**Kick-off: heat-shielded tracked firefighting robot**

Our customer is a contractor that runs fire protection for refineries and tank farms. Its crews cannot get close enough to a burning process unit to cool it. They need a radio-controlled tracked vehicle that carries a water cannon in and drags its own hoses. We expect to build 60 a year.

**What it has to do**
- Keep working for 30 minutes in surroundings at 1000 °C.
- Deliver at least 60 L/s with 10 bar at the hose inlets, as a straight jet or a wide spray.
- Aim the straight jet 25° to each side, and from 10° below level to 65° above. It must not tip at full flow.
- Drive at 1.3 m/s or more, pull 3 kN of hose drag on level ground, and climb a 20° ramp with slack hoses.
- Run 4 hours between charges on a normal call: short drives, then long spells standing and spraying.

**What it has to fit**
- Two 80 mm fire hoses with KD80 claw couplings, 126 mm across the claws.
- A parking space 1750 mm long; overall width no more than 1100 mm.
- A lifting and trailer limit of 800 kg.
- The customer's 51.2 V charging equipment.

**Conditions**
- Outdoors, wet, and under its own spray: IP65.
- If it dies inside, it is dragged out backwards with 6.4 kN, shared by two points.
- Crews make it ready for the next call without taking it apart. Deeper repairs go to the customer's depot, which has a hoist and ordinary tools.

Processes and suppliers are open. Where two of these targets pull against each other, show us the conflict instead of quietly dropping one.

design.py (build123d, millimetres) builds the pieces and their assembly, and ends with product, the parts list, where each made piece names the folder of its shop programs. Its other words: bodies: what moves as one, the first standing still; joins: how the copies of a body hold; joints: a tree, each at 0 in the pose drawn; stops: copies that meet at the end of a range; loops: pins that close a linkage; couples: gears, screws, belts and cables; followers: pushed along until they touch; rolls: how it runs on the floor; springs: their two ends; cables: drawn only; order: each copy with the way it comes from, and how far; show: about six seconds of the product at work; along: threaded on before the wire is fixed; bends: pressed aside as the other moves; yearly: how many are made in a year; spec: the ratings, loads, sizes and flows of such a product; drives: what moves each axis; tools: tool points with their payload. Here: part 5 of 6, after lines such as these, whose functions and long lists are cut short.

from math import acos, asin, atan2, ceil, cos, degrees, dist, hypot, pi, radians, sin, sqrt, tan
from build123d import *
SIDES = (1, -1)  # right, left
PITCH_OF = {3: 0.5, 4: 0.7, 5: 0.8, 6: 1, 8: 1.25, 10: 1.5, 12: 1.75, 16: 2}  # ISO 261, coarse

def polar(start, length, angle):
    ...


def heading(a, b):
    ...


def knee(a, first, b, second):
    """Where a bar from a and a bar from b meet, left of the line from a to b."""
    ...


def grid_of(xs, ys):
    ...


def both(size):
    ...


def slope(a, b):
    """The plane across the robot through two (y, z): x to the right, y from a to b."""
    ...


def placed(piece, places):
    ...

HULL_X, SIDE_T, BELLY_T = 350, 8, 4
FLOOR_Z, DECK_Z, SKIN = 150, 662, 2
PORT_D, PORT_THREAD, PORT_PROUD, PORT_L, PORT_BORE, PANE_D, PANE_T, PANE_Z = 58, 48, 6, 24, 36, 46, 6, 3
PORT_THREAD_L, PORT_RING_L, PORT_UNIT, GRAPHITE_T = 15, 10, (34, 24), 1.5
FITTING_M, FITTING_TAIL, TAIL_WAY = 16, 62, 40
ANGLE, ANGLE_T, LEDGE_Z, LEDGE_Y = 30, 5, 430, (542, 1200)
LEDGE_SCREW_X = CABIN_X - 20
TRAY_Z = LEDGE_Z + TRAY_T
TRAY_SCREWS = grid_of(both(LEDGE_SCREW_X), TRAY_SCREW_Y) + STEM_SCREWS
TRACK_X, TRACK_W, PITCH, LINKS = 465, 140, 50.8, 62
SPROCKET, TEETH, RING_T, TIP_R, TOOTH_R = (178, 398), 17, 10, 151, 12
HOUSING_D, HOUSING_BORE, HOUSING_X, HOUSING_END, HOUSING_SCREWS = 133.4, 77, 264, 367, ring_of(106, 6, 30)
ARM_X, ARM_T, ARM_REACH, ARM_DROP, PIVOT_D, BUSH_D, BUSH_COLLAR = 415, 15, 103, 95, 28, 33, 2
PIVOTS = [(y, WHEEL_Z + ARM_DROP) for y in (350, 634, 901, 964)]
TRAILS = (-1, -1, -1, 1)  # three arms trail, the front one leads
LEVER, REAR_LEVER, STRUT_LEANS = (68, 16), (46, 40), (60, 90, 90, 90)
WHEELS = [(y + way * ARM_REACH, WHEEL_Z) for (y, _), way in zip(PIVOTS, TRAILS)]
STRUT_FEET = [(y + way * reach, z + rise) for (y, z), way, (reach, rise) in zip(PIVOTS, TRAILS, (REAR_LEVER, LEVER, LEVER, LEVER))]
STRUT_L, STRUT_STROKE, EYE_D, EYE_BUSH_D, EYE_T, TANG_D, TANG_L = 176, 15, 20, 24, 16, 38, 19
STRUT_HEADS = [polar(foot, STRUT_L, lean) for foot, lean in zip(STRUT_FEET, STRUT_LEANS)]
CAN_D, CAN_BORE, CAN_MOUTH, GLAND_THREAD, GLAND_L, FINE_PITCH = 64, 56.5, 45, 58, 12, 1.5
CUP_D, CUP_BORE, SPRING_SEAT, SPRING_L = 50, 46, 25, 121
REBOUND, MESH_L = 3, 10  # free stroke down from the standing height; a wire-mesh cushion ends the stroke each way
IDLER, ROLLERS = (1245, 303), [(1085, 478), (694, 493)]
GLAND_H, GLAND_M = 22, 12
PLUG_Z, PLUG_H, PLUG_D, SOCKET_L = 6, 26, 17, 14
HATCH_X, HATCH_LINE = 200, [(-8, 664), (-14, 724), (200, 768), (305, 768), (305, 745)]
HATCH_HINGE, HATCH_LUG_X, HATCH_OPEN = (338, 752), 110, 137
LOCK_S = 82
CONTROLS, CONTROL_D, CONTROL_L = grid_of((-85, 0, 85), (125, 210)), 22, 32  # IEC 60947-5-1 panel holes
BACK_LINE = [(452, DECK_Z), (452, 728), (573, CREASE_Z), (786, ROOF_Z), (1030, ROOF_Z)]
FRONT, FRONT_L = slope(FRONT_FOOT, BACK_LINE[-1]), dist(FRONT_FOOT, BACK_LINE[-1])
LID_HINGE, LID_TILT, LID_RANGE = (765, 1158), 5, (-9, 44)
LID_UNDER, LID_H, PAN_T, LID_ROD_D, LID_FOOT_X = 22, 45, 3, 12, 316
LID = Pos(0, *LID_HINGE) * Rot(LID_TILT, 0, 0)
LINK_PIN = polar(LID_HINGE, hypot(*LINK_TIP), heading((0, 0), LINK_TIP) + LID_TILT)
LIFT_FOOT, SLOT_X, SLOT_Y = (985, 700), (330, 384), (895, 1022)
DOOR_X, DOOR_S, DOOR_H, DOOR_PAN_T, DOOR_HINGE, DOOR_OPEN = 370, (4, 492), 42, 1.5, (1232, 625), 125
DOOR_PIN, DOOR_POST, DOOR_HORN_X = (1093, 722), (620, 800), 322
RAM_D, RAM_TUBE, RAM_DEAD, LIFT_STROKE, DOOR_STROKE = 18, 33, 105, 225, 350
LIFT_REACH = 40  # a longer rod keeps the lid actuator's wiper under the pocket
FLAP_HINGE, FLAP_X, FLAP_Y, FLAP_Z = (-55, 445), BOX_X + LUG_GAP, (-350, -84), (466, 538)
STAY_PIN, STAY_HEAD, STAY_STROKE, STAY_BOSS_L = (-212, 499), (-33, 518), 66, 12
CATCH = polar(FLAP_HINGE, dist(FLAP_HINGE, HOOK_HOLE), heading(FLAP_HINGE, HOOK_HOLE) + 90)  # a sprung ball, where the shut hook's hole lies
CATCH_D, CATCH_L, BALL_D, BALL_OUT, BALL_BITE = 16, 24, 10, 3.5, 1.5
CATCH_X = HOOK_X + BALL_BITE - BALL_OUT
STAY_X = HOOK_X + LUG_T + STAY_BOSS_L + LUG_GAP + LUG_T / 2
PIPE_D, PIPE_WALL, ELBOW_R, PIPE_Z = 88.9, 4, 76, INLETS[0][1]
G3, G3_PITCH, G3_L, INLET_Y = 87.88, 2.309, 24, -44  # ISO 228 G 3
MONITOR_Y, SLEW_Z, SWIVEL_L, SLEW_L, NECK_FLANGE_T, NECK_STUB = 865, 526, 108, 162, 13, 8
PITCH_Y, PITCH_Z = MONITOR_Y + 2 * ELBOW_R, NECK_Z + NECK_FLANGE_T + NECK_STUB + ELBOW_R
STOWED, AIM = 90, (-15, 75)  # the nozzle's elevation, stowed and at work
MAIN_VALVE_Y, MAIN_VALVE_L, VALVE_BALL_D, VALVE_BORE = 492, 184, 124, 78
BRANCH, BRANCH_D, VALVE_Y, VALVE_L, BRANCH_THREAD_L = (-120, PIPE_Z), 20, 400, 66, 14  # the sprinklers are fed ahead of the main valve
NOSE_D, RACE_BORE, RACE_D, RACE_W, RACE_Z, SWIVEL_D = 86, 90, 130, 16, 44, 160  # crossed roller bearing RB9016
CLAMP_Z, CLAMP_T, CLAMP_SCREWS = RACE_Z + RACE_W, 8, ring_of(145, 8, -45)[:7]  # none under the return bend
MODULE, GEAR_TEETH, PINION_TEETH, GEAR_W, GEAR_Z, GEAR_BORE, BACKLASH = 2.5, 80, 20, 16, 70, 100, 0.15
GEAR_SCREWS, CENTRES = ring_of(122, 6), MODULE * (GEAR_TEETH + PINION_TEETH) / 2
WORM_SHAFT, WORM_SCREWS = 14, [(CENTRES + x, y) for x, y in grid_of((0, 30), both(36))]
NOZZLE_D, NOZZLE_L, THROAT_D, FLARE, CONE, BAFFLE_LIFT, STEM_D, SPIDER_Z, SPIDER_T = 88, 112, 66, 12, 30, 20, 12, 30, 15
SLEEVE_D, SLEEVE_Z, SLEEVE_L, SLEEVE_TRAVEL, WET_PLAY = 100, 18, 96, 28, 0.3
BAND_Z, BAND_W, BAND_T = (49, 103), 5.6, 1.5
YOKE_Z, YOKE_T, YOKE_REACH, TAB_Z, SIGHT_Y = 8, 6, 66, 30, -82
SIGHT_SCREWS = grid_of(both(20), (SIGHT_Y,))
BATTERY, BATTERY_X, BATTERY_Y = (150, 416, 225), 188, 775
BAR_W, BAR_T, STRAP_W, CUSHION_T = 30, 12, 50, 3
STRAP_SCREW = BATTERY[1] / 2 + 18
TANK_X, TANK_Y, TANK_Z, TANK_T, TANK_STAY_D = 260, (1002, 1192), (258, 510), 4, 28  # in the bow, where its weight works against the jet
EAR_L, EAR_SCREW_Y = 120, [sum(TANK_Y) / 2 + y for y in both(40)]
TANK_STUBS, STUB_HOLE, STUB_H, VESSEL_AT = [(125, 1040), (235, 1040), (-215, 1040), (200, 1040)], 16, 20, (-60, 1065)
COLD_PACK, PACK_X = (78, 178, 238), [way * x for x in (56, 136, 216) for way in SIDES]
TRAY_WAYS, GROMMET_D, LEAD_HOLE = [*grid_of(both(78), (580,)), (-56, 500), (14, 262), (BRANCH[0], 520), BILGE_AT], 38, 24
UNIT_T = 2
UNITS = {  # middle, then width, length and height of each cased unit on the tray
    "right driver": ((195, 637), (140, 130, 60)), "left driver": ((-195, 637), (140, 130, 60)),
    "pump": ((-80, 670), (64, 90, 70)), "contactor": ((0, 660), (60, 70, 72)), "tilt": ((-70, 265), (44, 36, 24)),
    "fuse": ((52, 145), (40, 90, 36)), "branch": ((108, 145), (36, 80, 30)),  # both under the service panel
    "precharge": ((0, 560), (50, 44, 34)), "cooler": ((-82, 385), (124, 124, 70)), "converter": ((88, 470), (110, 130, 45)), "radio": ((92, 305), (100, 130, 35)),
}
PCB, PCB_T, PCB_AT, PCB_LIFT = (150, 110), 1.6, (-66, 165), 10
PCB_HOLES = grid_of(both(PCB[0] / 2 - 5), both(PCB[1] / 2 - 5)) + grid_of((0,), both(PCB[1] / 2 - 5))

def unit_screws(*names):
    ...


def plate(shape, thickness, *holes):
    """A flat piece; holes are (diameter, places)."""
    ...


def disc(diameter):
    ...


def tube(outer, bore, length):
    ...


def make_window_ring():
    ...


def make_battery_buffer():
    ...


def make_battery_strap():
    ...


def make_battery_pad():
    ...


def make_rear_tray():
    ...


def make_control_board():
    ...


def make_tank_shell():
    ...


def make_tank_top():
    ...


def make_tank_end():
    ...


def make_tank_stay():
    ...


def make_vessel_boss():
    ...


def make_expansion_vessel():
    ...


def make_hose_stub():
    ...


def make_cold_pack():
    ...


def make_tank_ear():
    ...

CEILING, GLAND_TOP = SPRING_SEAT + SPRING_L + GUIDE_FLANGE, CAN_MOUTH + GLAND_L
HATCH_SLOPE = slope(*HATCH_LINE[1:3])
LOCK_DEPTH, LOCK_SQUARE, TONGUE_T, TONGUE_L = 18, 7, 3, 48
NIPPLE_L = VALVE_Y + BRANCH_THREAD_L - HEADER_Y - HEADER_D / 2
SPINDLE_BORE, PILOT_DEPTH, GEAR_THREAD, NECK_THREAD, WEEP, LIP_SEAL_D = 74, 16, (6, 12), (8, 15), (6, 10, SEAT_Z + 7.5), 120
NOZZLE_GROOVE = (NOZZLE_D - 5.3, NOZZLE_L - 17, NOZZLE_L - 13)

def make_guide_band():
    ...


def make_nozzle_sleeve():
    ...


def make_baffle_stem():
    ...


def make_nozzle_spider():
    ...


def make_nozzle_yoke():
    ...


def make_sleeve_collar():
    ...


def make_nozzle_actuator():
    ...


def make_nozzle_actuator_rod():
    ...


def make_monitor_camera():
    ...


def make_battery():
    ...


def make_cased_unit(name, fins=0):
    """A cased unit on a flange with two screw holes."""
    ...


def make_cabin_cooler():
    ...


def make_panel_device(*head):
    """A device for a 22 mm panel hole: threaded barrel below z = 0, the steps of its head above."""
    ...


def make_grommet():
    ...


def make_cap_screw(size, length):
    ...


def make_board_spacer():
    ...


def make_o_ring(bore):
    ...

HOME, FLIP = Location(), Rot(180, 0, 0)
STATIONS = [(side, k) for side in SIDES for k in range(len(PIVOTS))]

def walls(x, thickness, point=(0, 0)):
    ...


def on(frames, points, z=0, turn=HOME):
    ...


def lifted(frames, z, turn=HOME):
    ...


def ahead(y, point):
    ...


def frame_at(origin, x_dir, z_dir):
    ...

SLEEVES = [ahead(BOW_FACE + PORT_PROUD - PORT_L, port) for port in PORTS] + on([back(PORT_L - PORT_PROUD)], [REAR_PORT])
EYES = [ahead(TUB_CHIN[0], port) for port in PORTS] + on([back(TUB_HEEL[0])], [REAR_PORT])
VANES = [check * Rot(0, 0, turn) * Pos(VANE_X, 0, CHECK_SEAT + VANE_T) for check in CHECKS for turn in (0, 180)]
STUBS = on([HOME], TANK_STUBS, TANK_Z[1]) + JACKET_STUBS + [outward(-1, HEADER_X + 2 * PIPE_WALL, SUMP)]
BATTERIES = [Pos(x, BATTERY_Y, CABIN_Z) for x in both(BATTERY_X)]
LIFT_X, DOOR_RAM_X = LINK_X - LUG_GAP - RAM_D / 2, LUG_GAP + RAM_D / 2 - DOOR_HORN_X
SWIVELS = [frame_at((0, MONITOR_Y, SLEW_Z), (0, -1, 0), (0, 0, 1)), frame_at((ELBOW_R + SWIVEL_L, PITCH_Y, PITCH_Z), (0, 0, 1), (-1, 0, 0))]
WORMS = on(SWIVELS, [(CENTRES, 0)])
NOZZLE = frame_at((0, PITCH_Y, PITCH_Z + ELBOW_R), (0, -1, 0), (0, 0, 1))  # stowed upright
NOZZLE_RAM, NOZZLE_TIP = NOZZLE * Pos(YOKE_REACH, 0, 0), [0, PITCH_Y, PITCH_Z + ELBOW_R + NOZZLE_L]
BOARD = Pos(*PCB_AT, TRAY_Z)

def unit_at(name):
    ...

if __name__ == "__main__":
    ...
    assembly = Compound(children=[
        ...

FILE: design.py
        NOZZLE * Pos(0, 0, SPIDER_Z) * make_nozzle_spider(),  # Nozzle spider-1
        NOZZLE * make_baffle_stem(),  # Baffle stem-1
        NOZZLE * Pos(0, 0, sum(NOZZLE_GROOVE[1:]) / 2) * make_o_ring(NOZZLE_GROOVE[0]),  # Nozzle seal-1
        *placed(make_guide_band(), [NOZZLE * Pos(0, 0, z) for z in BAND_Z]),  # Guide band
        NOZZLE * make_nozzle_sleeve(),  # Nozzle sleeve-1
        NOZZLE * Pos(0, 0, TAB_Z) * make_sleeve_collar(),  # Sleeve collar-1
        NOZZLE * Pos(0, 0, YOKE_Z) * make_nozzle_yoke(),  # Nozzle yoke-1
        NOZZLE_RAM * Pos(0, 0, YOKE_Z) * make_nozzle_actuator(),  # Nozzle actuator-1
        NOZZLE_RAM * Pos(0, 0, YOKE_Z) * make_nozzle_actuator_rod(),  # Nozzle actuator rod-1
        NOZZLE_RAM * Pos(0, 0, TAB_Z + YOKE_T) * make_cap_screw(6, 16),  # Sleeve screw-1
        NOZZLE * Pos(0, SIGHT_Y, YOKE_Z + YOKE_T) * make_monitor_camera(),  # Monitor camera-1
        *placed(make_cap_screw(6, 16), on([NOZZLE], SIGHT_SCREWS, YOKE_Z, FLIP)),  # Camera screw

        *placed(make_battery(), BATTERIES),  # Battery
        *placed(make_battery_pad(), lifted(BATTERIES, BATTERY[2])),  # Battery pad
        *placed(make_battery_buffer(), [battery * Rot(0, 0, turn) for turn in (0, 180) for battery in BATTERIES]),  # Battery buffer
        *placed(make_battery_strap(), BATTERIES),  # Battery strap
        *placed(make_cap_screw(8, 12), on(BATTERIES, grid_of((0,), both(STRAP_SCREW)), BAR_T + SKIN)),  # Strap screw
        make_tank_shell(),  # Tank shell-1
        *placed(make_tank_end(), walls(TANK_X - TANK_T, TANK_T)),  # Tank end
        make_tank_top(),  # Tank top-1
        ahead(TANK_Y[0], (0, sum(TANK_Z) / 2)) * make_tank_stay(),  # Tank stay-1
        *placed(make_hose_stub(), STUBS),  # Hose stub
        Pos(*VESSEL_AT, TANK_Z[1]) * make_vessel_boss(),  # Vessel boss-1
        Pos(*VESSEL_AT, TANK_Z[1] + BAR_T) * make_expansion_vessel(),  # Expansion vessel-1
        *placed(make_tank_ear(), [frame_at((side * TANK_X, (sum(TANK_Y) + side * EAR_L) / 2, LEDGE_Z), (side, 0, 0), (0, -side, 0)) for side in SIDES]),  # Tank ear
        *placed(make_cap_screw(6, 16), on([HOME], grid_of(both(LEDGE_SCREW_X), EAR_SCREW_Y), LEDGE_Z + ANGLE_T)),  # Tank screw
        *placed(make_cold_pack(), [Pos(x, sum(TANK_Y) / 2, TANK_Z[0] + TANK_T) for x in PACK_X]),  # Cold pack
        Pos(0, 0, LEDGE_Z) * make_rear_tray(),  # Rear tray-1
        *placed(make_grommet(), on([HOME], TRAY_WAYS, LEDGE_Z)),  # Grommet
        *placed(make_cap_screw(8, 20), on([HOME], TRAY_SCREWS, TRAY_Z)),  # Tray screw
        *placed(make_cased_unit("right driver", 12), [unit_at("right driver"), unit_at("left driver")]),  # Servo driver
        unit_at("pump") * make_cased_unit("pump"),  # Coolant pump-1
        unit_at("contactor") * make_cased_unit("contactor"),  # Main contactor-1
        unit_at("precharge") * make_cased_unit("precharge"),  # Precharge relay-1
        unit_at("fuse") * make_cased_unit("fuse"),  # Main fuse-1
        unit_at("branch") * make_cased_unit("branch"),  # Branch fuse block-1
        unit_at("cooler") * make_cabin_cooler(),  # Cabin cooler-1
        unit_at("converter") * make_cased_unit("converter", 9),  # Power converter-1
        unit_at("radio") * make_cased_unit("radio"),  # Radio-1
        unit_at("tilt") * make_cased_unit("tilt"),  # Inclinometer-1
        *placed(make_cap_screw(4, 8), on([HOME], unit_screws(*UNITS), TRAY_Z + UNIT_T)),  # Unit screw
        *placed(make_board_spacer(), on([BOARD], PCB_HOLES)),  # Board spacer
        BOARD * Pos(0, 0, PCB_LIFT) * make_control_board(),  # Control board-1
        *placed(make_cap_screw(3, 6), on([BOARD], PCB_HOLES, PCB_LIFT + PCB_T)),  # Board screw
        *placed(plate(disc(PANE_D), PANE_T), lifted(SLEEVES, PANE_Z + GRAPHITE_T)),  # Quartz window
        *placed(tube(PANE_D, PORT_BORE, GRAPHITE_T), lifted(SLEEVES, PANE_Z) + lifted(SLEEVES, PANE_Z + GRAPHITE_T + PANE_T)),  # Window gasket
        *placed(make_window_ring(), lifted(SLEEVES, PANE_Z + PANE_T + 2 * GRAPHITE_T)),  # Window ring
        *placed(make_panel_device(PORT_UNIT), EYES[:2]),  # Front camera
        *placed(make_panel_device(PORT_UNIT), EYES[2:4]),  # Head lamp
        EYES[4] * make_panel_device(PORT_UNIT),  # Radar-1
        EYES[5] * make_panel_device(PORT_UNIT),  # Rear camera-1
    ])


# ================================================================ bill of pieces
RED, BLACK, BRIGHT, FIBRE = "#b80c28 paint", "#1c1d20 paint", "stainless steel", "#e6e3da felt"
STEEL = "stainless steel 304"


def made(names, finish=BRIGHT, material=STEEL, **more):
    return {name: {"folder": name.lower().replace(" ", "_"), "material": material, "finish": finish, **more} for name in names.split(", ")}


def bought(name, grams, material="stainless steel", finish=BRIGHT, **more):
    return {"bought": name, "grams": grams, "material": material, "finish": finish, **more}


def standard(names, size):
    return {name: {"bought": size, "material": "stainless steel", "finish": BRIGHT} for name in names.split(", ")}


def threads(male, d, start, end, pitch=None, at=((0, 0),)):
    return [{"male": male, "d": d, "pitch": pitch or PITCH_OF[d], "from": [*point, start], "to": [*point, end]} for point in at]


def device(name, grams, finish, material="plastic"):
    return bought(name, grams, material, finish, threads=threads(True, CONTROL_D, 0, -20, 1))


GEAR_MOTOR = "brushless servo gear motor 48 V 3.2 kW with 30:1 bevel gearbox, 276 N m at 106 rpm, hollow shaft 40, spring brake and encoder"
WORM_MOTOR = "self-locking worm gear motor 24 V 60 W, 8 rpm, 25 N m, keyed shaft 14, with absolute encoder and CAN driver"
LIFT_RAM, DOOR_RAM = (f"electric linear actuator 24 V, 1500 N, 12 mm/s, stroke {s}, self-locking, IP66, with potentiometer, end switches and CAN driver"
                      for s in (f"{LIFT_STROKE}, rod {LIFT_REACH} longer", DOOR_STROKE))
BALL_VALVE = "motorised full-bore ball valve DN80 PN16, G 3, hollow ball; modulating actuator 24 V 40 W, 100 N m, 9 s, CAN, shuts on loss of power"
DISCS = "stack of preset Inconel 718 disc springs DIN 2093 B 45 x 22.4 x 1.75"
SLEEVE_RAM = "in-line electric linear actuator 24 V, 800 N, 4 mm/s, stroke 28, with potentiometer and CAN driver"
STAY = "stainless sprung telescopic friction stay with eyes, stroke 66, pulls 60 N, its own adjustable brake set to 130 N"
CHECK = "stainless dual-plate insert check valve DN80 PN16, spring closed"
PLUNGER = "stainless ball plunger M16 x 24, 50 to 110 N"
LOCK = "quarter-turn cam lock 22, square key"
SHOULDER_MALE = threads(True, 8, 0, -8)

PIECES = {
    **made("Hull belly, Hull bow, Hull side, Hull rear plate, Deck rail, Nose rail, Shaft hood, Hood flange, Pivot post, Strut post, Roller post, Idler bed, Tensioner block, Hose lug, Stay bracket, "
           "Post doubler, Rear post doubler, Slide guide, Tie post, Inlet collar, Towing bracket, Arm boss, Inlet box side, Inlet box shelf, Striker plate, Flap stop, Rear swing arm, "
           "Swing arm, Stub axle, Strut stud, Idler slide, Idler post, Hose flap, Hook plate, Flap hook, Stay boss, Lid foot, Lid foot plate, Lid lug, Lid link, Lid rod, Drain bezel, Port cap", BLACK),
    **made("Deck, Deck nose, Transom, Towing eye, Hump cover, Hump cheek, Hatch bracket, Door bracket, Door stop, Hatch, Hatch cheek, Hatch lug, Turret back, Right turret side, "
           "Left turret side, Turret front, Turret foot, Right pod, Left pod, Pod rear plate, Pod front plate, Lift bracket, Door post, Lid top, Lid rim, Front door, "
           "Door lug, Door horn, Door beam, Beam end, Towing rib, Well side bar, Well end bar, Well frame", RED),
    **made("Inner box belly, Inner box side, Ledge, Well cover, Well upstand, Tray rest, Battery bar, Battery strap, Drive shaft, Sprocket drum, Sprocket ring, Shaft end plate, "
           "Road wheel, Wheel hub, Return roller, Hub cap, Track shoe, Hatch handle, Coaming, Lid post, Lid pan, Door pan, Flap lug, Flap bracket, Header, Header cap, "
           "Drain cap, Riser, Riser flange, Monitor bridge, Monitor flange, Monitor stand, Monitor arm, Swivel housing, Slew spindle, Swivel spindle, Neck flange, Drive plate, "
           "Swivel gear, Nozzle body, Nozzle spider, Baffle stem, Nozzle sleeve, Sleeve collar, Nozzle yoke, Tank shell, Tank end, Tank top, Tank stay, Vessel boss, Hose stub, "
           "Tank ear, Inlet pipe, Valve nipple, Main pipe, Bearing housing, Bearing jacket, Spring guide, Inlet bezel"),
    **made("Spring cup", "blackened steel"),
    **made("Bearing spacer", "aluminium", "aluminium 6061-T6"),
    **made("Window sleeve", BLACK, threads=threads(False, PORT_THREAD, PORT_L, PORT_L - PORT_THREAD_L, FINE_PITCH)),
    **made("Branch nipple", threads=threads(True, BRANCH_D, NIPPLE_L - BRANCH_THREAD_L, NIPPLE_L, FINE_PITCH)),
    **made("Spring can", "#34343b paint", threads=threads(False, GLAND_THREAD, STRUT_L - CAN_MOUTH, STRUT_L - GLAND_TOP - 3, FINE_PITCH)),
    **made("Hub cover", "#34343b paint"),
    **made("Arm bush, Inner arm bush, Pinion", "bronze", "phosphor bronze"),  # the bushes are graphite-plugged
    **made("Can gland", "bronze", "phosphor bronze", threads=threads(True, GLAND_THREAD, CAN_MOUTH, GLAND_TOP, FINE_PITCH)),
    **made("Side lining, Floor lining, Glacis lining, Bow lining, Rear lining, Nose lining, Sill lining, Deck lining, Hump lining, Hatch lining, Turret side lining, "
           "Cheek lining, Lower back lining, Upper back lining, Roof lining, Lid lining, Door lining, Flap lining, Lid seal, Door seal, Outer side lining, "
           "Well lining, Well rim lining, Hump wall lining, Hump front lining, Hump rear lining, Inner hatch lining, Slope lining, Inner slope lining, Hatch side seal, "
           "Hatch rear seal, Hatch front seal, Band lining, Inner band lining, Inner lower back lining, Inner upper back lining, Inner roof lining, Pocket wall lining, "
           "Pocket floor lining, Jamb lining, Foot lining, Screw plug, Threshold lining, Lid plug, Upper door lining, Lower door lining, Hump top lining",
           FIBRE, "felt"),
    **made("Inlet panel", "#3a3a3c felt", "felt"),
    **made("Panel gasket, Well gasket", "grey rubber", "foam"),  # closed-cell silicone sponge
    **made("Track pad", "#47484a rubber", "rubber EPDM"),
    **made("Flange gasket, Battery pad", "black rubber", "rubber EPDM"),
    **made("Rear tray, Service panel", "aluminium", "aluminium 5052-H32"),
    **made("Control board", "green plastic", "FR4"),
    "Idler wheel": made("Road wheel")["Road wheel"],
    "Door pan post": made("Lid post")["Lid post"],
    "Drain boss": made("Vessel boss")["Vessel boss"],
    "Suspension spring": bought(f"{DISCS}, 26 nested pairs, free 124.8", 890, finish="steel"),
    "Rear suspension spring": bought(f"{DISCS}, 19 nested triples, free 124.45", 975, finish="steel"),
    "Bump cushion": bought("knitted nickel-alloy wire-mesh cushion 56.5 x 46 x 10", 28),
    "Rebound cushion": bought("knitted nickel-alloy wire-mesh cushion 56.5 x 50.2 x 10", 15),
    "Track chain": bought("stainless conveyor roller chain with through rods and outboard rollers, pitch 50.8, 62 pitches", 16300, STEEL),
    "Right gearbox": bought(GEAR_MOTOR, 14000, "cast iron", "grey paint", threads=threads(False, 10, HOUSING_X, HOUSING_X - 22, at=HOUSING_SCREWS)),
    "Left gearbox": bought(GEAR_MOTOR, 14000, "cast iron", "grey paint", threads=threads(False, 10, HOUSING_X, HOUSING_X - 22, at=HOUSING_SCREWS)),
    "Gearbox output": bought(GEAR_MOTOR, 2200, "steel", "steel"),
    "Drive motor": bought(GEAR_MOTOR, 11800, "steel", "black paint"),
    "Drive brake": bought(GEAR_MOTOR, 2400, "steel", "zinc steel"),
    "Drive encoder": bought(GEAR_MOTOR, 300, "aluminium", "black paint"),
    "Shaft bearing outer ring": bought("stainless ball bearing 6209 C4, 45 x 85 x 19", 220),
    "Shaft bearing inner ring": bought("stainless ball bearing 6209 C4, 45 x 85 x 19", 200),
    "Swivel bearing outer ring": bought("crossed roller bearing RB9016, 90 x 130 x 16", 350, "bearing steel", "steel"),
    "Swivel bearing inner ring": bought("crossed roller bearing RB9016, 90 x 130 x 16", 400, "bearing steel", "steel"),
    "Insulating sleeve": bought("foil-clad microporous pipe section 50 x 57.5 x 85", 35, "ceramic", "white ceramic"),
    "Hood lining": bought("ceramic-fibre pipe section 140 x 170 x 35", 75, "felt", FIBRE),
    "Ceramic standoff": bought("steatite standoff 40 x 40", 135, "ceramic", "white ceramic"),
    "Heat break": bought("mica flange insulator 133.4 x 59.5 x 10 with two spigots, six holes", 265, "ceramic", "grey ceramic"),
    "Tie insulator": bought("mica washer 30 x 11 x 6", 8, "ceramic", "grey ceramic"),
    "Tie sleeve": bought("stainless spacer sleeve 16 x 11 x 10", 8),
    "Tie shim": bought("laminated stainless shim 30 x 11, peeled from 4 to about 2", 10),
    "Deck seal": bought("endless furnace-door seal 8 x 10, watertight graphite-foil jacket on a springy wire-mesh core, 4.1 m", 260, "felt", "#3a3a3c felt"),
    "Window gasket": bought("graphite sight-glass gasket 46 x 36 x 1.5", 1, "graphite", "dark grey paint"),
    "Leak outlet": bought("stainless skin fitting M16 with non-return ball and hose tail 12", 95, threads=threads(True, FITTING_M, 0, -SIDE_T)),
    "Drain valve": bought("automatic ball drain valve M16, 16 bar, shuts above 0.5 bar, hose tail 12", 210, finish=BLACK, threads=threads(True, FITTING_M, 0, -BAR_T)),
    "Weep nipple": bought("stainless hose nipple M6 x 7", 8, threads=threads(True, WEEP[0], 0, -8)),
    "Main valve": bought(BALL_VALVE, 6600, threads=[thread for end in both(MAIN_VALVE_L / 2) for thread in threads(False, G3, end, end * (1 - 2 * (G3_L + 2) / MAIN_VALVE_L), G3_PITCH)]),
    "Main valve ball": bought(BALL_VALVE, 1900),
    "Bilge pump": bought("submersible bilge pump 24 V 25 W, 25 L/min", 280, "plastic", "red plastic"),
    "Turret cooler": bought("liquid-to-air heat exchanger 60 W/K with two sealed fans, 24 V 24 W", 1500, "aluminium", "black paint"),
    "Inclinometer": bought("two-axis inclinometer 24 V 1 W, CAN", 90, "aluminium", "aluminium"),
    "Window ring": bought("slotted retaining ring M48 x 1.5 x 10", 50, finish=BLACK, threads=threads(True, PORT_THREAD, PORT_RING_L, 0, FINE_PITCH)),
    "Drain plug": bought("hexagon drain plug M8 x 4", 7, threads=threads(True, 8, 0, -BELLY_T)),
    "Lid vent": bought("weld-in stainless breather 6, with sintered disc", 3),
    "Battery buffer": bought("self-adhesive EPDM strip 12 x 4, 0.21 m", 12, "rubber EPDM", "black rubber"),
    "Slot seal": bought("stainless wire brush seal for a slot 54 x 127, two facing rows 0.8 thick in a spot-weld frame", 65, flexible=True),
    "Neck seal": bought("V-ring V-160S FKM", 80, "rubber FKM", "black rubber"),
    "Swivel lip seal": bought("shaft seal 100 x 120 x 7 FKM", 55, "rubber FKM", "black rubber"),
    "Guide band": bought("slit PTFE guide ring 88 x 85 x 5.5", 8, "PTFE", "brown plastic", flexible=True),
    "Check valve": bought(CHECK, 330),
    "Check valve plate": bought(CHECK, 35),
    "Flap catch": bought(PLUNGER, 29, threads=threads(True, CATCH_D, -CATCH_L, 0)),
    "Flap catch ball": bought(PLUNGER, 4, "stainless steel 420"),
    "Turret socket": bought("keyed stainless M12 bulkhead socket, 12 A, rear mount, with lead", 22, threads=threads(True, GLAND_M, -SKIN, PLUG_Z + 9, 1)),
    "Socket nut": bought("panel nut M12 x 1", 4, threads=threads(False, GLAND_M, 0, 4, 1)),
    "Turret plug": bought("keyed stainless M12 plug, 12 A", 30, threads=threads(False, GLAND_M, PLUG_Z, PLUG_Z + 9, 1)),
    "Expansion vessel": bought("diaphragm expansion vessel 0.35 litres with relief valve 1 bar, M16", 520, threads=threads(True, 16, 0, 1 - BAR_T)),
    "Inlet seal": bought("graphited ceramic-fibre packing ring on a springy wire-mesh core, section 16 x 9.5, for 88.9 x 114.3", 45, "felt", "#3a3a3c felt"),
    "Inlet lagging": bought("ceramic-fibre pipe section 102 x 182 x 44", 230, "felt", FIBRE),
    "Sealing washer": bought("copper sealing washer DIN 7603 A 10 x 16 x 1", 1, "copper", "copper"),
    "Wheel bush": bought("self-lubricating graphite-plugged bronze bush 30 x 38 x 40", 125, "phosphor bronze", "bronze"),
    "Eye bush": bought("self-lubricating graphite-plugged bronze bush 20 x 24 x 16", 17, "phosphor bronze", "bronze"),
    "Axle sleeve": bought("hardened and ground stainless inner ring 25 x 30 x 40.4", 68, "stainless steel 420"),
    "Hub packing": bought("graphited ceramic-fibre packing ring 34 x 40 x 6", 2, "felt", "#3a3a3c felt"),
    **{name: bought("ribbed safety washer M10, 16 x 10.5 x 1", 0.9) for name in ("Pivot lock washer", "Axle lock washer")},
    "Grommet": bought("rubber grommet for a 38 mm hole, 38 x 30, 6 mm panel", 6, "rubber EPDM", "black rubber"),
    "Shaft circlip": bought("shaft circlip DIN 471 45 x 1.75, groove 42.5 x 1.85", 7.2, "spring steel", "blackened spring steel"),
    "Swivel circlip": bought("shaft circlip DIN 471 90 x 3, groove 86.5 x 3.15", 45, "spring steel", "blackened spring steel"),
    "Shaft seal": bought("shaft seal 55 x 85 x 7, FKM lip behind a graphite packing ring", 60, "rubber FKM", "black rubber"),
    "Swivel seal": bought("O-ring 81 x 3 EPDM", 2, "rubber EPDM", "black rubber"),
    "Nozzle seal": bought("O-ring 82 x 3 EPDM", 2, "rubber EPDM", "black rubber"),
    "Sprocket key": bought("parallel key DIN 6885 A 14 x 9 x 70", 66),
    "Gearbox key": bought("parallel key DIN 6885 A 12 x 8 x 70", 51),
    "Elbow": bought("butt-weld elbow 90 deg DN80, short radius, 88.9 x 4", 1000, STEEL),
    "Return bend": bought("butt-weld return bend 180 deg DN80, short radius, 88.9 x 4", 2000, STEEL),
    "Hose coupling": bought("fire hose claw coupling KD80, 1.6 MPa, G 3 female, VMQ lip ring", 1400, threads=threads(False, G3, 0, G3_L, G3_PITCH)),
    "Sprinkler valve": bought("solenoid valve 24 V 10 W, 16 bar, M20 x 1.5 and hose tail", 620, threads=threads(False, BRANCH_D, 0, BRANCH_THREAD_L, FINE_PITCH)),
    "Sprinkler head": device("radial six-jet spray head, 18 L/min at 10 bar, M22 x 1", 120, BRIGHT, "stainless steel"),
    "Sprinkler tee": device("bulkhead hose tee, 16 bar, M22 x 1", 140, BRIGHT, "stainless steel"),

    "Monitor motor": bought(WORM_MOTOR, 1700, "aluminium", "black paint", threads=threads(False, 6, 0, -12, at=[(x - CENTRES, y) for x, y in WORM_SCREWS])),
    "Monitor motor shaft": bought(WORM_MOTOR, 260, threads=threads(False, 6, GEAR_Z - CLAMP_Z + GEAR_W - 0.5, GEAR_Z - CLAMP_Z + GEAR_W - 18.5)),
    "Nozzle actuator": bought(SLEEVE_RAM, 300, "aluminium", "black paint", threads=threads(True, 16, 0, 10)),
    "Nozzle actuator rod": bought(SLEEVE_RAM, 50, threads=threads(False, 6, TAB_Z - YOKE_Z, TAB_Z - YOKE_Z - 14)),
    "Lid actuator": bought(LIFT_RAM, 900, "aluminium", "black paint"),
    "Lid actuator rod": bought(LIFT_RAM, 460),
    "Door actuator": bought(DOOR_RAM, 1020, "aluminium", "black paint"),
    "Door actuator rod": bought(DOOR_RAM, 600),
    "Flap strut": bought(STAY, 140),
    "Flap strut rod": bought(STAY, 120, finish="chrome"),
    "Hatch lock": bought(LOCK, 30, finish=RED, threads=threads(True, CONTROL_D, 0, -12, 1)),
    "Lock plug": bought(LOCK, 25, finish=RED, threads=threads(False, 4, 0.2 - LOCK_DEPTH - TONGUE_T, 10.2 - LOCK_DEPTH - TONGUE_T)),
    "Lock tongue": bought("offset cam 48 with ramped edges, for a 7 mm square", 24),
    "Rod collar": bought("slit clamp collar 12 x 28 x 11", 42, finish=BLACK),
    "Monitor camera": bought("visible and thermal camera 12 V 6 W, quartz and germanium windows", 320, "aluminium", "black paint", threads=threads(False, 6, 0, 13, at=[(x, 0) for x, _ in SIGHT_SCREWS])),
    **{name: device("barrel camera 12 V 3 W with lens cooler, M22 x 1", 130, "black paint", "aluminium") for name in ("Front camera", "Rear camera")},
    "Head lamp": device("LED lamp 24 V 15 W, M22 x 1", 110, "aluminium", "aluminium"),
    "Radar": device("77 GHz obstacle radar 24 V 3 W, CAN, M22 x 1", 110, "dark grey paint", "aluminium"),
    "Quartz window": bought("fused quartz disc 46 x 6", 22, "glass", "clear"),
    "Coolant coupling": device("self-sealing bulkhead coolant coupling, M22 x 1", 150, BRIGHT, "stainless steel"),
    "Emergency stop button": device("all-metal latching emergency stop switch, M22 x 1, two NC contacts on ceramic", 150, BRIGHT, "stainless steel"),
    "Brake release socket": device("capped socket 24 V 5 A with blocking diodes, 22 mm", 45, "black plastic"),
    "Charge display": device("charge display 48 V, 22 mm", 40, "black plastic"),
    "Main switch": device("two-pole main rotary switch 60 V 25 A with signal contact, 22 mm", 60, "yellow plastic"),
    "Charging socket": device("charging socket 60 V 30 A, 22 mm", 60, "blue plastic"),
    "Heat probe": bought("sheathed type K thermocouple, M10, mineral-insulated stem 130", 65, threads=threads(True, 10, 0, -14)),
    "Antenna": bought("rod antenna 1.4 GHz on a ceramic bush, M10, mineral-insulated coaxial stem 130", 68, threads=threads(True, 10, 0, -14)),
    "Battery": bought("LiFePO4 battery pack 51.2 V 50 Ah with BMS protection, enable input and thermistor", 26000, "steel", "blue paint"),
    "Cold pack": bought("phase-change cold pack, melts at 0 C, 2.9 litres with room to freeze, in a stainless can", 3500),
    "Servo driver": bought("servo driver 48 V 75 A, 150 A peak, CAN, brake output, safe torque off", 1500, "aluminium", "black paint"),
    "Coolant pump": bought("coolant pump 24 V 20 W", 600, "plastic", "black plastic"),
    "Main contactor": bought("main contactor 48 V 300 A, coil 24 V", 550, "plastic", "grey plastic"),
    "Precharge relay": bought("precharge relay 80 V 10 A with 22 ohm 50 W resistor, coil 24 V", 160, "aluminium", "aluminium"),
    "Main fuse": bought("fuse 250 A 80 V in its holder", 180, "plastic", "orange plastic"),
    "Leak probe": bought("potted water leak probe, two electrodes", 30, "plastic", "black plastic"),
    "Branch fuse block": bought("fuse block 80 V with return bar, fuses 15 A and 30 A", 90, "plastic", "black plastic"),
    "Cabin cooler": bought("liquid-to-air heat exchanger with fan 24 V 8 W", 900, "aluminium", "black paint"),
    "Power converter": bought("DC converter 540 W, 48 V to 24 V and 12 V, fused outputs", 1100, "aluminium", "aluminium"),
    "Radio": bought("control and video radio 12 V 15 W, 1000 m, with camera switch and thermocouple inputs", 520, "aluminium", "grey paint"),
    "Board spacer": bought("hexagon standoff M3 x 10, male and female", 2, threads=threads(True, 3, 0, -6) + threads(False, 3, PCB_LIFT, PCB_LIFT - 7)),
    "Device nut": bought("panel nut M22 x 1", 8, threads=threads(False, CONTROL_D, 0, 4, 1)),
    **{name: bought("large washer ISO 7094 M10", 19) for name in ("Pivot washer", "Axle washer", "Tie washer")},
    **{name: bought("large washer ISO 7094 M8", 13) for name in ("Deck washer", "Turret washer")},
    "Panel washer": bought("large washer ISO 7093 M8", 6),
    "Tongue washer": bought("large washer ISO 7093 M4", 1),
    "Pinion washer": bought("large washer ISO 7094 M6", 5),
    "Actuator pin": bought("shoulder screw 10 x 20, M8 x 8, thread lock", 25, threads=SHOULDER_MALE),
    **{name: bought("shoulder screw 10 x 10, M8 x 8, thread lock", 19, threads=SHOULDER_MALE) for name in ("Hatch hinge screw", "Door hinge screw", "Flap hinge screw", "Stay screw")},
    **standard("Gearbox screw", "ISO4017 M10x140"), **standard("Pivot screw, Axle screw", "ISO4762 M10x20"),
    **standard("Strap screw", "ISO4762 M8x12"), **standard("Bridge screw", "ISO4762 M8x16"), **standard("Tray screw", "ISO4762 M8x20"),
    **standard("Tie screw", "ISO4762 M10x40"), **standard("Swivel screw", "ISO4762 M6x35"),
    **standard("Tank screw, Motor screw, Pinion screw, Sleeve screw, Camera screw", "ISO4762 M6x16"), **standard("Gear screw", "ISO10642 M6x25"),
    **standard("Hub screw", "ISO4762 M5x20"), **standard("Roller screw", "ISO7380 M5x10"), **standard("Neck screw", "ISO4762 M8x25"), **standard("Door screw", "ISO7380 M6x12"),
    **standard("Cooler stud", "STUD M6x12"), **standard("Turret screw", "ISO7380 M8x20"), **standard("Hook rivet, Foot rivet", "RIVET 4x6"),
    **standard("Unit screw", "ISO4762 M4x8"), **standard("Tongue screw", "ISO4762 M4x10"), **standard("Board screw", "ISO4762 M3x6"),
    **standard("Ring bolt", "ISO4017 M8x25"), **standard("Transom bolt", "ISO4017 M10x16"), **standard("Shaft end bolt", "ISO4017 M12x25"), **standard("Slide bolt", "ISO4017 M12x35"),
    **standard("Tension bolt", "ISO4017 M10x110"), **standard("Flange bolt", "ISO4017 M16x35"),
    **standard("Cover screw", "ISO7380 M4x10"), **standard("Well screw", "ISO7380 M4x12"), **standard("Deck screw", "ISO7380 M8x16"), **standard("Lid screw", "ISO7380 M6x16"),
    **standard("Panel nut, Cooler nut", "ISO4032 M6"), **standard("Probe nut, Tension lock nut", "ISO4035 M10"), **standard("Slide washer", "ISO7089 M12"),
    **standard("Panel stud", "STUD M6x18"), **standard("Cable gland", "GLAND M12"), **standard("Gland nut", "ISO4035 M12x1.5"),
}


# ================================================================ bodies and joints
def each(names, *numbers):
    """Copy names: each of these pieces with each of these numbers."""
    return [f"{name}-{n}" for name in names.split(", ") for n in numbers or (1,)]


def first(count, names):
    return each(names, *range(1, count + 1))


def hinge(name, parent, x, point, axis=(1, 0, 0), **more):
    JOINTS.append({"name": name, "type": "hinge", "on": parent, "moves": name, "at": [x, *point], "axis": list(axis), **more})


def ram(name, parent, x, foot, head, travel, pushes, swing=(-30, 30)):
    """A cylinder that swings on its foot, its rod, and the pin that closes the loop at its head."""
    hinge(name, parent, x, foot, range=list(swing))
    JOINTS.append({"name": f"{name} rod", "type": "slide", "on": name, "moves": f"{name} rod", "at": [x, *head], "axis": [0, *polar((0, 0), 1, heading(foot, head))], "range": travel})
    LOOPS.append({"between": [f"{name} rod", pushes], "at": [x, *head], "axis": [1, 0, 0]})


def ram_travel(foot, head, stroke, reach=0):
    shut = stroke + RAM_DEAD + reach - dist(foot, head)
    return [shut, shut + stroke]


def arm_copy(n):
    side, k = divmod(n - 1, len(PIVOTS))
    return f"Swing arm-{3 * side + k}" if k else f"Rear swing arm-{side + 1}"


def hub_screws(n):
    name, k = ("Hub screw", n) if n <= 10 else ("Roller screw", n - 10)
    return each(name, *range(6 * k - 5, 6 * k + 1))


def hub_set(n):
    return each("Wheel bush, Hub packing, Hub cap", n) + hub_screws(n)


def strut_spring(n):
    side, k = divmod(n - 1, len(PIVOTS))
    return f"Suspension spring-{3 * side + k}" if k else f"Rear suspension spring-{side + 1}"


BODIES, JOINTS, LOOPS, COUPLES, FOLLOWERS, SPRINGS, STOPS, DRIVEN = {"hull": []}, [], [], [], [], [], [], []
HANDS, FORWARD = ("right", "left"), (-1, 0, 0)
PIVOT_SET, AXLE_SET = "Pivot washer, Pivot lock washer, Pivot screw", "Axle washer, Axle lock washer, Axle screw"
for n, (side, hand) in enumerate(zip(SIDES, HANDS), 1):
    sprocket, six = f"{hand} sprocket", range(6 * n - 5, 6 * n + 1)
    BODIES[sprocket] = (each("Drive shaft, Bearing spacer, Insulating sleeve, Shaft circlip, Sprocket key, Gearbox key, Gearbox output, Sprocket drum, Shaft end plate, Shaft end bolt, Hub cover", n)
                        + each("Shaft bearing inner ring, Sprocket ring", n, n + 2) + each("Ring bolt, Cover screw", *six) + each("Ring bolt", *[k + 12 for k in six]))
    hinge(sprocket, "hull", side * HULL_X, SPROCKET, FORWARD)
    DRIVEN.append({"joint": sprocket, "by": [f"{hand.title()} gearbox-1", f"Gearbox output-{n}"], "rated": 276, "peak": 550, "speed": 620, "brake": True})
    BODIES[f"{hand} idler"] = [f"Idler wheel-{n}", f"Wheel hub-{8 + n}", *hub_set(8 + n)]
    hinge(f"{hand} idler", "hull", side * TRACK_X, IDLER, FORWARD)
    for k, point in enumerate(ROLLERS, 1):
        BODIES[f"{hand} roller {k}"] = [f"Return roller-{2 * n - 2 + k}", *hub_set(2 * n + 8 + k)]
        hinge(f"{hand} roller {k}", "hull", side * TRACK_X, point, FORWARD)
    for follower, copy, ring in (("wheel 2", f"Road wheel-{4 * n - 2}", n), ("roller 2", f"Return roller-{2 * n}", n + 2)):
        COUPLES.append({"follows": f"{hand} {follower}", "drive": sprocket, "between": [copy, f"Sprocket ring-{ring}"], "belt": f"Track chain-{n}"})

for n, (side, k) in enumerate(STATIONS, 1):
    arm, wheel, strut = (f"{HANDS[side < 0]} {word} {k + 1}" for word in ("arm", "wheel", "strut"))
    pivot, foot, head, x = PIVOTS[k], STRUT_FEET[k], STRUT_HEADS[k], side * TRACK_X
    bars = [(pivot, dist(pivot, foot)), (head, STRUT_L - STRUT_STROKE)][::-TRAILS[k]]
    bump = heading(pivot, knee(*bars[0], *bars[1])) - heading(pivot, foot)
    BODIES[arm] = [arm_copy(n), *each("Arm boss, Arm bush, Inner arm bush, Stub axle, Axle sleeve, Strut stud, " + AXLE_SET, n), *each(PIVOT_SET, 16 + n)]
    BODIES[wheel], BODIES[f"{strut} rod"] = each("Road wheel, Wheel hub", n) + hub_set(n), [f"Spring cup-{n}", f"Eye bush-{8 + n}"]
    BODIES[strut] = each("Spring can, Can gland, Eye bush, Spring guide, Bump cushion, Rebound cushion", n) + [strut_spring(n)]
    hinge(arm, "hull", side * (ARM_X + ARM_T / 2), pivot, (TRAILS[k], 0, 0), range=[0, abs(bump)])  # from where its wheel stands on the track
    hinge(wheel, arm, x, WHEELS[k], FORWARD)
    ram(strut, "hull", x, head, foot, [-STRUT_STROKE, REBOUND], arm)
    STOPS.append({"joint": arm, "at": abs(bump), "between": each("Spring cup, Bump cushion", n)})
    SPRINGS.append({"copy": strut_spring(n), "from": [f"{strut} rod", [x, *polar(foot, SPRING_SEAT, STRUT_LEANS[k])]], "to": [strut, [x, *polar(foot, SPRING_SEAT + SPRING_L, STRUT_LEANS[k])]]})

SPINDLES = each("Slew spindle, Swivel spindle")
SPINDLE_SET, PINION_SET = "Swivel bearing inner ring, Swivel circlip, Swivel seal, Swivel gear", "Monitor motor shaft, Pinion, Pinion washer, Pinion screw"
HOUSING_SET = "Swivel housing, Swivel bearing outer ring, Drive plate, Swivel lip seal, Monitor motor"
HATCH_FELTS = each("Hatch lining, Slope lining, Hatch rear seal") + first(2, "Hatch side seal") + each("Hatch front seal, Inner hatch lining, Inner slope lining")
DOOR_FELTS = each("Upper door lining, Lower door lining, Door lining")
BODIES |= {
    "slew": (each(SPINDLE_SET + ", Slew spindle, Neck seal, Neck flange, Monitor arm, Return bend") + first(6, "Gear screw, Neck screw") + ["Swivel seal-3"]
             + each(HOUSING_SET + ", Elbow", 2) + each("Swivel screw", *range(8, 15)) + each("Motor screw", *range(5, 9))),
    "pitch": (each(SPINDLE_SET, 2) + each("Gear screw", *range(7, 13)) + ["Elbow-3"] + first(2, "Camera screw, Guide band")
              + each("Swivel spindle, Nozzle body, Nozzle spider, Baffle stem, Nozzle seal, Nozzle yoke, Nozzle actuator, Monitor camera")),
    "slew pinion": each(PINION_SET, 1),
    "pitch pinion": each(PINION_SET, 2),
    "nozzle sleeve": each("Nozzle sleeve, Sleeve collar, Nozzle actuator rod, Sleeve screw"),
    "lid": each("Lid top, Lid pan, Lid seal, Lid rod") + first(2, "Lid rim, Lid vent, Lid lining, Lid link, Rod collar") + first(3, "Lid lug, Lid plug") + first(8, "Lid post, Lid screw") + each("Actuator pin", 3, 4),
    "door": each("Front door, Door horn, Door beam, Door pan, Door seal") + DOOR_FELTS + first(2, "Beam end, Door lug") + first(6, "Door pan post, Door screw") + ["Actuator pin-6"],
    "main valve": ["Main valve ball-1"],
    "door actuator": ["Door actuator-1"],
    "door actuator rod": ["Door actuator rod-1"],
    "flap": ["Hose flap-1"] + first(2, "Flap lining, Flap lug, Hook plate, Flap hook, Stay boss") + first(8, "Hook rivet") + each("Stay screw", 3, 4),
    "hatch": each("Hatch, Hatch handle, Hatch lock") + first(2, "Hatch cheek, Hatch lug") + ["Device nut-9"] + HATCH_FELTS,
    "hatch lock": each("Lock plug, Lock tongue, Tongue washer, Tongue screw"),
}
# The controller opens the lid, then the door, and only then moves the monitor; it stows it upright with the sleeve back.
# It allows the spray from 5 to 55 degrees, where the whole cone clears the robot, and keeps the lowest jet off the door's horn.
# The main valve opens only with the turret open. It shuts on a leak, at the stop buttons, and if the jet pitches the hull by over 3 degrees;
# facing uphill the inclinometer throttles it. After use it is opened to drain the monitor. The sprinklers have water whenever the hoses are charged.
OPEN = {"door": DOOR_OPEN}
hinge("slew", "hull", 0, (MONITOR_Y, SLEW_Z + RACE_Z), (0, 0, 1), range=[-30, 30], after=OPEN)
hinge("pitch", "slew", ELBOW_R + SWIVEL_L - RACE_Z, (PITCH_Y, PITCH_Z), range=[AIM[0] - STOWED, 0], after=OPEN)
hinge("slew pinion", "hull", 0, (MONITOR_Y - CENTRES, SLEW_Z + CLAMP_Z), (0, 0, 1))
hinge("pitch pinion", "slew", ELBOW_R + SWIVEL_L - CLAMP_Z, list(WORMS[1].position)[1:])
JOINTS.append({"name": "nozzle sleeve", "type": "slide", "on": "pitch", "moves": "nozzle sleeve", "at": [0, PITCH_Y, NOZZLE_TIP[2] - 20], "axis": [0, 0, 1], "range": [0, SLEEVE_TRAVEL], "after": OPEN})
hinge("lid", "hull", LID_FOOT_X, LID_HINGE, range=list(LID_RANGE))
hinge("main valve", "hull", 0, (MAIN_VALVE_Y, PIPE_Z), range=[0, 90], after=OPEN)
hinge("door", "hull", DOOR_X, DOOR_HINGE, FORWARD, range=[0, DOOR_OPEN])
ram("door actuator", "hull", DOOR_RAM_X, DOOR_POST, DOOR_PIN, ram_travel(DOOR_POST, DOOR_PIN, DOOR_STROKE), "door")
hinge("flap", "hull", FLAP_X, FLAP_HINGE, range=[0, 90], holds_by=each("Flap strut, Flap strut rod"))
STOPS += [{"joint": "flap", "at": 0, "between": each("Flap lug, Flap stop")}, {"joint": "door", "at": DOOR_OPEN, "between": each("Door lug, Door stop")}]
hinge("hatch", "hull", HATCH_LUG_X, HATCH_HINGE, FORWARD, range=[0, HATCH_OPEN], holds_by="hand", after={"hatch lock": 90})
hinge("hatch lock", "hatch", 0, polar(HATCH_LINE[1], LOCK_S, heading(*HATCH_LINE[1:3])), HATCH_SLOPE.z_dir)
for n, (side, hand) in enumerate(zip(SIDES, HANDS), 1):
    BODIES |= {f"{hand} {name.lower()}": each(name, n) for name in ("Lid actuator", "Lid actuator rod", "Flap strut", "Flap strut rod")}
    ram(f"{hand} lid actuator", "hull", side * LIFT_X, LIFT_FOOT, LINK_PIN, ram_travel(LIFT_FOOT, LINK_PIN, LIFT_STROKE, LIFT_REACH), "lid")
    ram(f"{hand} flap strut", "hull", side * STAY_X, STAY_HEAD, STAY_PIN, [0, STAY_STROKE], "flap", (0, 66))
    catch = f"{hand} flap catch"
    BODIES[catch] = each("Flap catch ball", n)
    JOINTS.append({"name": catch, "type": "slide", "on": "hull", "moves": catch, "at": [side * CATCH_X, *CATCH], "axis": [-side, 0, 0], "range": [0, BALL_OUT]})
    FOLLOWERS.append({"joint": catch, "between": each("Flap catch ball, Flap hook", n), "toward": -1})
for n, vane in enumerate(VANES, 1):
    BODIES[f"check plate {n}"] = each("Check valve plate", n)
    hinge(f"check plate {n}", "hull", vane.position.X, (vane.position.Y, PIPE_Z), -Plane(vane).y_dir, range=[0, 90], holds_by="load")
for n, axis in enumerate(("slew", "pitch"), 1):
    COUPLES.append({"follows": f"{axis} pinion", "drive": axis, "ratio": -GEAR_TEETH / PINION_TEETH, "between": each("Pinion, Swivel gear", n)})
    DRIVEN.append({"joint": axis, "by": each("Monitor motor, Monitor motor shaft", n), "rated": 95, "peak": 150, "speed": 12, "brake": True})
DRIVEN += [
    {"joint": "nozzle sleeve", "by": each("Nozzle actuator, Nozzle actuator rod"), "rated": 800, "peak": 800, "speed": 4, "brake": True},
    {"joint": "lid", "by": each("Lid actuator, Lid actuator rod"), "rated": 300, "peak": 300, "speed": 3, "brake": True},
    {"joint": "door", "by": each("Door actuator, Door actuator rod"), "rated": 90, "peak": 90, "speed": 4, "brake": True},
    {"joint": "main valve", "by": each("Main valve, Main valve ball"), "rated": 100, "peak": 100, "speed": 10},
]


# ================================================================ joins
# Welds are TIG, and tight all round in the hull. Screws are set with ceramic thread lock, pipe threads with sealant. Pressed bushes are reamed in place.
def joined(how, to, copies):
    return [[copy, to, how] for copy in copies]


def paired(how, these, those):
    return [[a, b, how] for a, b in zip(these, those)]


def lined(name, *shells):
    """Both layers of a lining on each of these shells."""
    boards = first(2 * len(shells), name)
    return paired("glue", boards, [*shells, *boards])


TURRET_SIDES, PODS = ["Right turret side-1", "Left turret side-1"], ["Right pod-1", "Left pod-1"]
ARM_COPIES = [arm_copy(n) for n in range(1, len(STATIONS) + 1)]
DOUBLER_COPIES = {n: each("Rear post doubler", n) + each("Post doubler", *range(3 * n - 2, 3 * n + 1)) for n in (1, 2)}
BACK_BOARDS, PANEL_TRIM = ("Band lining", "Lower back lining", "Upper back lining", "Roof lining"), first(2, "Inlet bezel") + each("Drain bezel, Port cap")
WATERWAY = ["Main pipe-1", "Elbow-1", "Riser-1", "Riser flange-1"]
STAND = ["Monitor flange-1", "Monitor stand-1", "Swivel housing-1"]
NECK = ["Neck flange-1", "Elbow-2", "Monitor arm-1", "Return bend-1", "Swivel housing-2"]
BARREL = ["Swivel spindle-1", "Elbow-3", "Nozzle body-1", "Nozzle spider-1", "Baffle stem-1"]
JOINS = [
    *joined("weld", "Hull belly-1", first(2, "Hull side") + each("Hull rear plate, Hull bow")), *joined("weld", "Hull bow-1", first(2, "Hull side") + first(5, "Window sleeve")),
    ["Window sleeve-6", "Hull rear plate-1", "weld"],
    *joined("weld", "Hull rear plate-1", first(2, "Hull side, Hose lug, Stay bracket, Inlet box side, Inlet box shelf, Inlet collar") + ["Drain boss-1"]),
    *paired("weld", first(2, "Striker plate, Flap stop, Flap bracket"), 3 * first(2, "Inlet box side")),
    *[join for n in (1, 2) for join in joined("weld", f"Hull side-{n}", each("Deck rail, Nose rail, Shaft hood, Idler bed, Tensioner block, Towing bracket", n) + each("Pivot post, Strut post", *range(4 * n - 3, 4 * n + 1)) + DOUBLER_COPIES[n] + each("Roller post, Slide guide, Tie post", 2 * n - 1, 2 * n))],
    *paired("weld", first(2, "Hood flange, Bearing jacket") + each("Hose stub", 5, 7, 6, 8), first(2, "Shaft hood, Bearing housing, Bearing jacket, Bearing jacket")),
    *paired("glue", first(2, "Outer side lining, Side lining, Heat break, Hood lining, Insulating sleeve"), first(2, "Hull side, Outer side lining, Hood flange, Hood flange, Drive shaft")),
    *paired("glue", first(4, "Tie insulator"), first(4, "Tie post")),
    *joined("glue", "Deck seal-1", first(2, "Hull side")), *lined("Floor lining", "Hull belly-1"), *lined("Glacis lining", "Hull bow-1"), *lined("Bow lining", "Hull bow-1"),
    *lined("Rear lining", "Hull rear plate-1"), *lined("Nose lining", "Bow lining-2"), *lined("Sill lining", "Nose lining-2"), *lined("Deck lining", "Deck-1"),
    *joined("glue", "Hull belly-1", first(6, "Ceramic standoff")),
    *joined("weld", "Inner box belly-1", first(2, "Inner box side, Battery bar") + ["Tray rest-1"]), *joined("glue", "Inner box belly-1", each("Leak probe, Bilge pump")),
    *paired("weld", first(2, "Ledge"), first(2, "Inner box side")),
    *paired("press", first(4, "Shaft bearing outer ring") + first(2, "Shaft seal"), 3 * first(2, "Bearing housing")),
    *paired("press", first(4, "Shaft bearing inner ring"), 2 * first(2, "Drive shaft")),
    *paired("weld", first(8, "Stub axle, Strut stud, Arm boss"), 3 * ARM_COPIES), *paired("press", first(8, "Arm bush, Inner arm bush"), 2 * first(8, "Arm boss")),
    *paired("weld", first(8, "Pivot post, Strut post"), 2 * (DOUBLER_COPIES[1] + DOUBLER_COPIES[2])), *paired("press", first(16, "Eye bush"), first(8, "Spring can, Spring cup")),
    *paired("press", first(14, "Wheel bush, Hub packing"), 2 * (first(10, "Wheel hub") + first(4, "Return roller"))),
    *paired("press", first(8, "Bump cushion, Rebound cushion"), 2 * first(8, "Spring can")),
    *paired("weld", first(2, "Idler post"), first(2, "Idler slide")),
    *paired("weld", first(2 * LINKS, "Track shoe"), LINKS * ["Track chain-1"] + LINKS * ["Track chain-2"]),
    *paired("glue", first(2 * LINKS, "Track pad"), first(2 * LINKS, "Track shoe")),
    *joined("weld", "Deck-1", each("Deck nose, Transom, Hump cover, Well frame") + first(2, "Hump cheek, Towing rib, Well side bar, Well end bar")),
    *joined("press", "Deck-1", first(4, "Panel stud")), *paired("press", first(2, "Inlet seal"), first(2, "Inlet collar")), *paired("glue", first(2, "Inlet lagging"), first(2, "Inlet collar")),
    *joined("weld", "Transom-1", first(2, "Towing eye, Towing rib, Hump cheek")), *joined("weld", "Hump cover-1", first(2, "Hump cheek, Hatch bracket") + first(4, "Probe nut")),
    *joined("weld", "Deck nose-1", first(2, "Door bracket, Door stop")), *paired("weld", first(2, "Door stop"), first(2, "Door bracket")), *lined("Hump lining", "Deck-1", "Deck-1"),
    *paired("glue", first(4, "Hump wall lining") + first(2, "Hump top lining"), 3 * each("Hump lining", 3, 4)), *joined("glue", "Deck-1", first(2, "Hump front lining") + ["Hump rear lining-1"]),
    ["Well upstand-1", "Well cover-1", "weld"], *lined("Well lining", "Well cover-1"), *joined("glue", "Well side bar-1", each("Well rim lining, Well gasket")),
    *joined("press", "Well cover-1", first(4, "Cooler stud")),
    *joined("weld", "Hatch-1", first(2, "Hatch cheek, Hatch lug") + ["Hatch handle-1"]),
    *paired("glue", HATCH_FELTS, 5 * ["Hatch-1"] + 2 * ["Hatch lining-1"] + ["Slope lining-1"]),
    *joined("weld", "Turret back-1", TURRET_SIDES + ["Coaming-1"] + first(2, "Lid foot plate")), *joined("weld", "Turret front-1", TURRET_SIDES),
    *paired("weld", first(2, "Lid foot"), first(2, "Lid foot plate")), *paired("weld", first(2, "Lid vent"), first(2, "Lid rim")),
    *paired("weld", PODS + first(2, "Turret foot, Pod rear plate, Pod front plate"), 4 * TURRET_SIDES), *paired("weld", first(2, "Pod rear plate, Pod front plate"), 2 * PODS),
    *paired("weld", first(2, "Lift bracket"), first(2, "Turret foot")), ["Door post-1", "Turret foot-2", "weld"],
    *lined("Turret side lining", *TURRET_SIDES), *lined("Cheek lining", *TURRET_SIDES), *lined("Jamb lining", "Turret front-1", "Turret front-1"),
    *joined("weld", "Turret back-1", first(2, "Slot seal")),
    *[join for name in BACK_BOARDS for join in paired("glue", first(2, f"{name}, Inner {name.lower()}"), 2 * ["Turret back-1"] + first(2, name))],
    *lined("Pocket wall lining", *first(2, "Inner roof lining")), *lined("Pocket floor lining", *each("Pocket wall lining", 3, 4)),
    *paired("glue", first(2, "Foot lining"), first(2, "Turret foot")), ["Threshold lining-1", "Deck-1", "glue"],
    *paired("press", first(8, "Screw plug"), 4 * ["Foot lining-1"] + 4 * ["Foot lining-2"]), *paired("glue", first(3, "Lid plug"), ["Lid pan-1", *first(2, "Lid plug")]),
    *joined("weld", "Lid top-1", first(2, "Lid rim") + first(8, "Lid post")), *lined("Lid lining", "Lid top-1"),
    *joined("weld", "Lid pan-1", first(3, "Lid lug") + first(2, "Lid link")), ["Lid seal-1", "Lid pan-1", "glue"], *joined("clamp", "Lid rod-1", first(2, "Rod collar")),
    *joined("weld", "Front door-1", first(2, "Door lug, Beam end") + each("Door horn, Door beam") + first(6, "Door pan post")), *joined("weld", "Door beam-1", first(2, "Beam end") + ["Door horn-1"]),
    *paired("glue", DOOR_FELTS, 2 * ["Front door-1"] + DOOR_FELTS), ["Door seal-1", "Door pan-1", "glue"], *joined("glue", "Inlet panel-1", PANEL_TRIM),
    *joined("weld", "Hose flap-1", first(2, "Flap lug")), *lined("Flap lining", "Hose flap-1"), *joined("glue", "Inlet panel-1", first(2, "Inlet box shelf")),
    *paired("weld", first(2, "Stay boss, Flap hook"), first(2, "Flap hook, Hook plate")),
    *joined("glue", "Tank shell-1", first(len(PACK_X), "Cold pack")), *paired("glue", first(2, "Battery pad"), first(2, "Battery")),
    *paired("glue", first(4, "Battery buffer"), each("Battery bar", 1, 1, 2, 2)),
    *paired("snap", first(2, "Shaft circlip, Swivel circlip"), first(2, "Drive shaft") + SPINDLES),
    *[join for run in (WATERWAY, STAND, NECK, BARREL) for join in paired("weld", run, run[1:])],
    *joined("weld", "Header-1", first(2, "Inlet pipe") + each("Header cap, Drain cap, Valve nipple, Branch nipple")), ["Hose stub-9", "Drain cap-1", "weld"],
    ["Nozzle yoke-1", "Nozzle body-1", "weld"], ["Sleeve collar-1", "Nozzle sleeve-1", "weld"],
    *paired("press", first(2, "Swivel bearing inner ring, Swivel lip seal") + ["Neck seal-1"], SPINDLES + first(2, "Drive plate") + ["Neck flange-1"]),
    *joined("weld", "Tank shell-1", first(2, "Tank end") + each("Tank top, Tank stay")),
    *joined("weld", "Tank top-1", first(2, "Tank end") + first(4, "Hose stub") + each("Tank stay, Vessel boss")),
    *paired("weld", first(2, "Tank ear"), first(2, "Tank end")),
]

# ================================================================ order of assembly
ABOVE, BELOW, FORE, AFT, RIGHT, LEFT = (0, 0, 1), (0, 0, -1), (0, 1, 0), (0, -1, 0), (1, 0, 0), (-1, 0, 0)


def put(copies, way=ABOVE, travel=100):
    return [{"put": copies, "from": list(way), "travel": travel}]


def singly(copies, way=ABOVE, travel=100):
    return [step for copy in copies for step in put([copy], way, travel)]


def led(copies, *path):
    return [{"put": copies, "path": [list(move) for move in path]}]


def from_sides(names, count=1, travel=150, start=0):
    """Each piece in turn: its copies on the right, then those on the left."""
    return [step for name in names.split(", ") for k, side in enumerate(SIDES) for step in put(each(name, *range(start + k * count + 1, start + (k + 1) * count + 1)), (side, 0, 0), travel)]


def group(name, base, *steps):
    return [{"group": name, "steps": [{"put": base}, *[step for some in steps for step in some]]}]


def wheel_group(n, wheel, side):
    hub = put(each("Wheel hub", n), (-side, 0, 0)) * (n <= 10)
    return group(f"wheel {n}", [wheel], hub, put(each("Wheel bush", n), (side, 0, 0)), put(each("Hub packing", n), (-side, 0, 0)))


def swivel_steps(n):
    """Gear, drive plate, bearing and seal go onto a spindle from its nose; the motor goes onto the plate first."""
    axis = Plane(SWIVELS[n - 1]).z_dir
    plate_steps = group(f"drive plate {n}", each("Drive plate", n), put(each("Swivel lip seal", n), axis), put(each("Monitor motor, Monitor motor shaft", n), -axis),
                        put(each("Motor screw", *range(4 * n - 3, 4 * n + 1)), axis), singly(each("Pinion, Pinion washer, Pinion screw", n), axis))
    return plate_steps, (put(each("Swivel gear", n), -axis) + put(each("Gear screw", *range(6 * n - 5, 6 * n + 1)), -axis) + put([f"@drive plate {n}"], -axis)
                         + put(each("Swivel bearing inner ring, Swivel bearing outer ring", n), -axis) + singly(each("Swivel circlip, Swivel seal", n), -axis))


def under_hatch(*copies):
    steps = []
    for k, copy in enumerate(copies):
        lifted_off = {part: [0, 0, 400] for part in BODIES["hatch"] + BODIES["hatch lock"] if part not in copies[k:]}
        steps += [step | {"aside": lifted_off} for step in led([copy], -5 * HATCH_SLOPE.z_dir, (0, 30, 0), (0, 0, 200))]
    return steps


def through_mouth(name, count, *path):
    """Right and left boards in turn: along their path, then to the middle and out through the turret's mouth."""
    steps = []
    for n, copy in enumerate(first(count, name)):
        steps += led([copy], *[(SIDES[n % 2] * x, y, z) for x, y, z in (*path, (-150, 0, 0), (0, 400, 0))])
    return steps


def to_turret_foot(name):
    """In through the turret's mouth, past the monitor and the actuators, and straight down."""
    ways = [(0, 160, 150), (-120, 0, 0)], *2 * [[(0, 0, 150), (-120, 0, 0)]], [(-50, 0, 0)]
    paths = [[(side * x, y, z) for x, y, z in ((0, 0, 130), *way, (0, 600, 0))] for side in SIDES for way in ways]
    return [step for copy, path in zip(first(len(paths), name), paths) for step in led([copy], *path)]


LID_UP, DOOR_IN, BACK_OUT = Plane(LID).z_dir, FRONT.z_dir, slope(*BACK_LINE[2:4]).z_dir
SLEW_PLATE, SLEW_STEPS = swivel_steps(1)
PITCH_PLATE, PITCH_STEPS = swivel_steps(2)
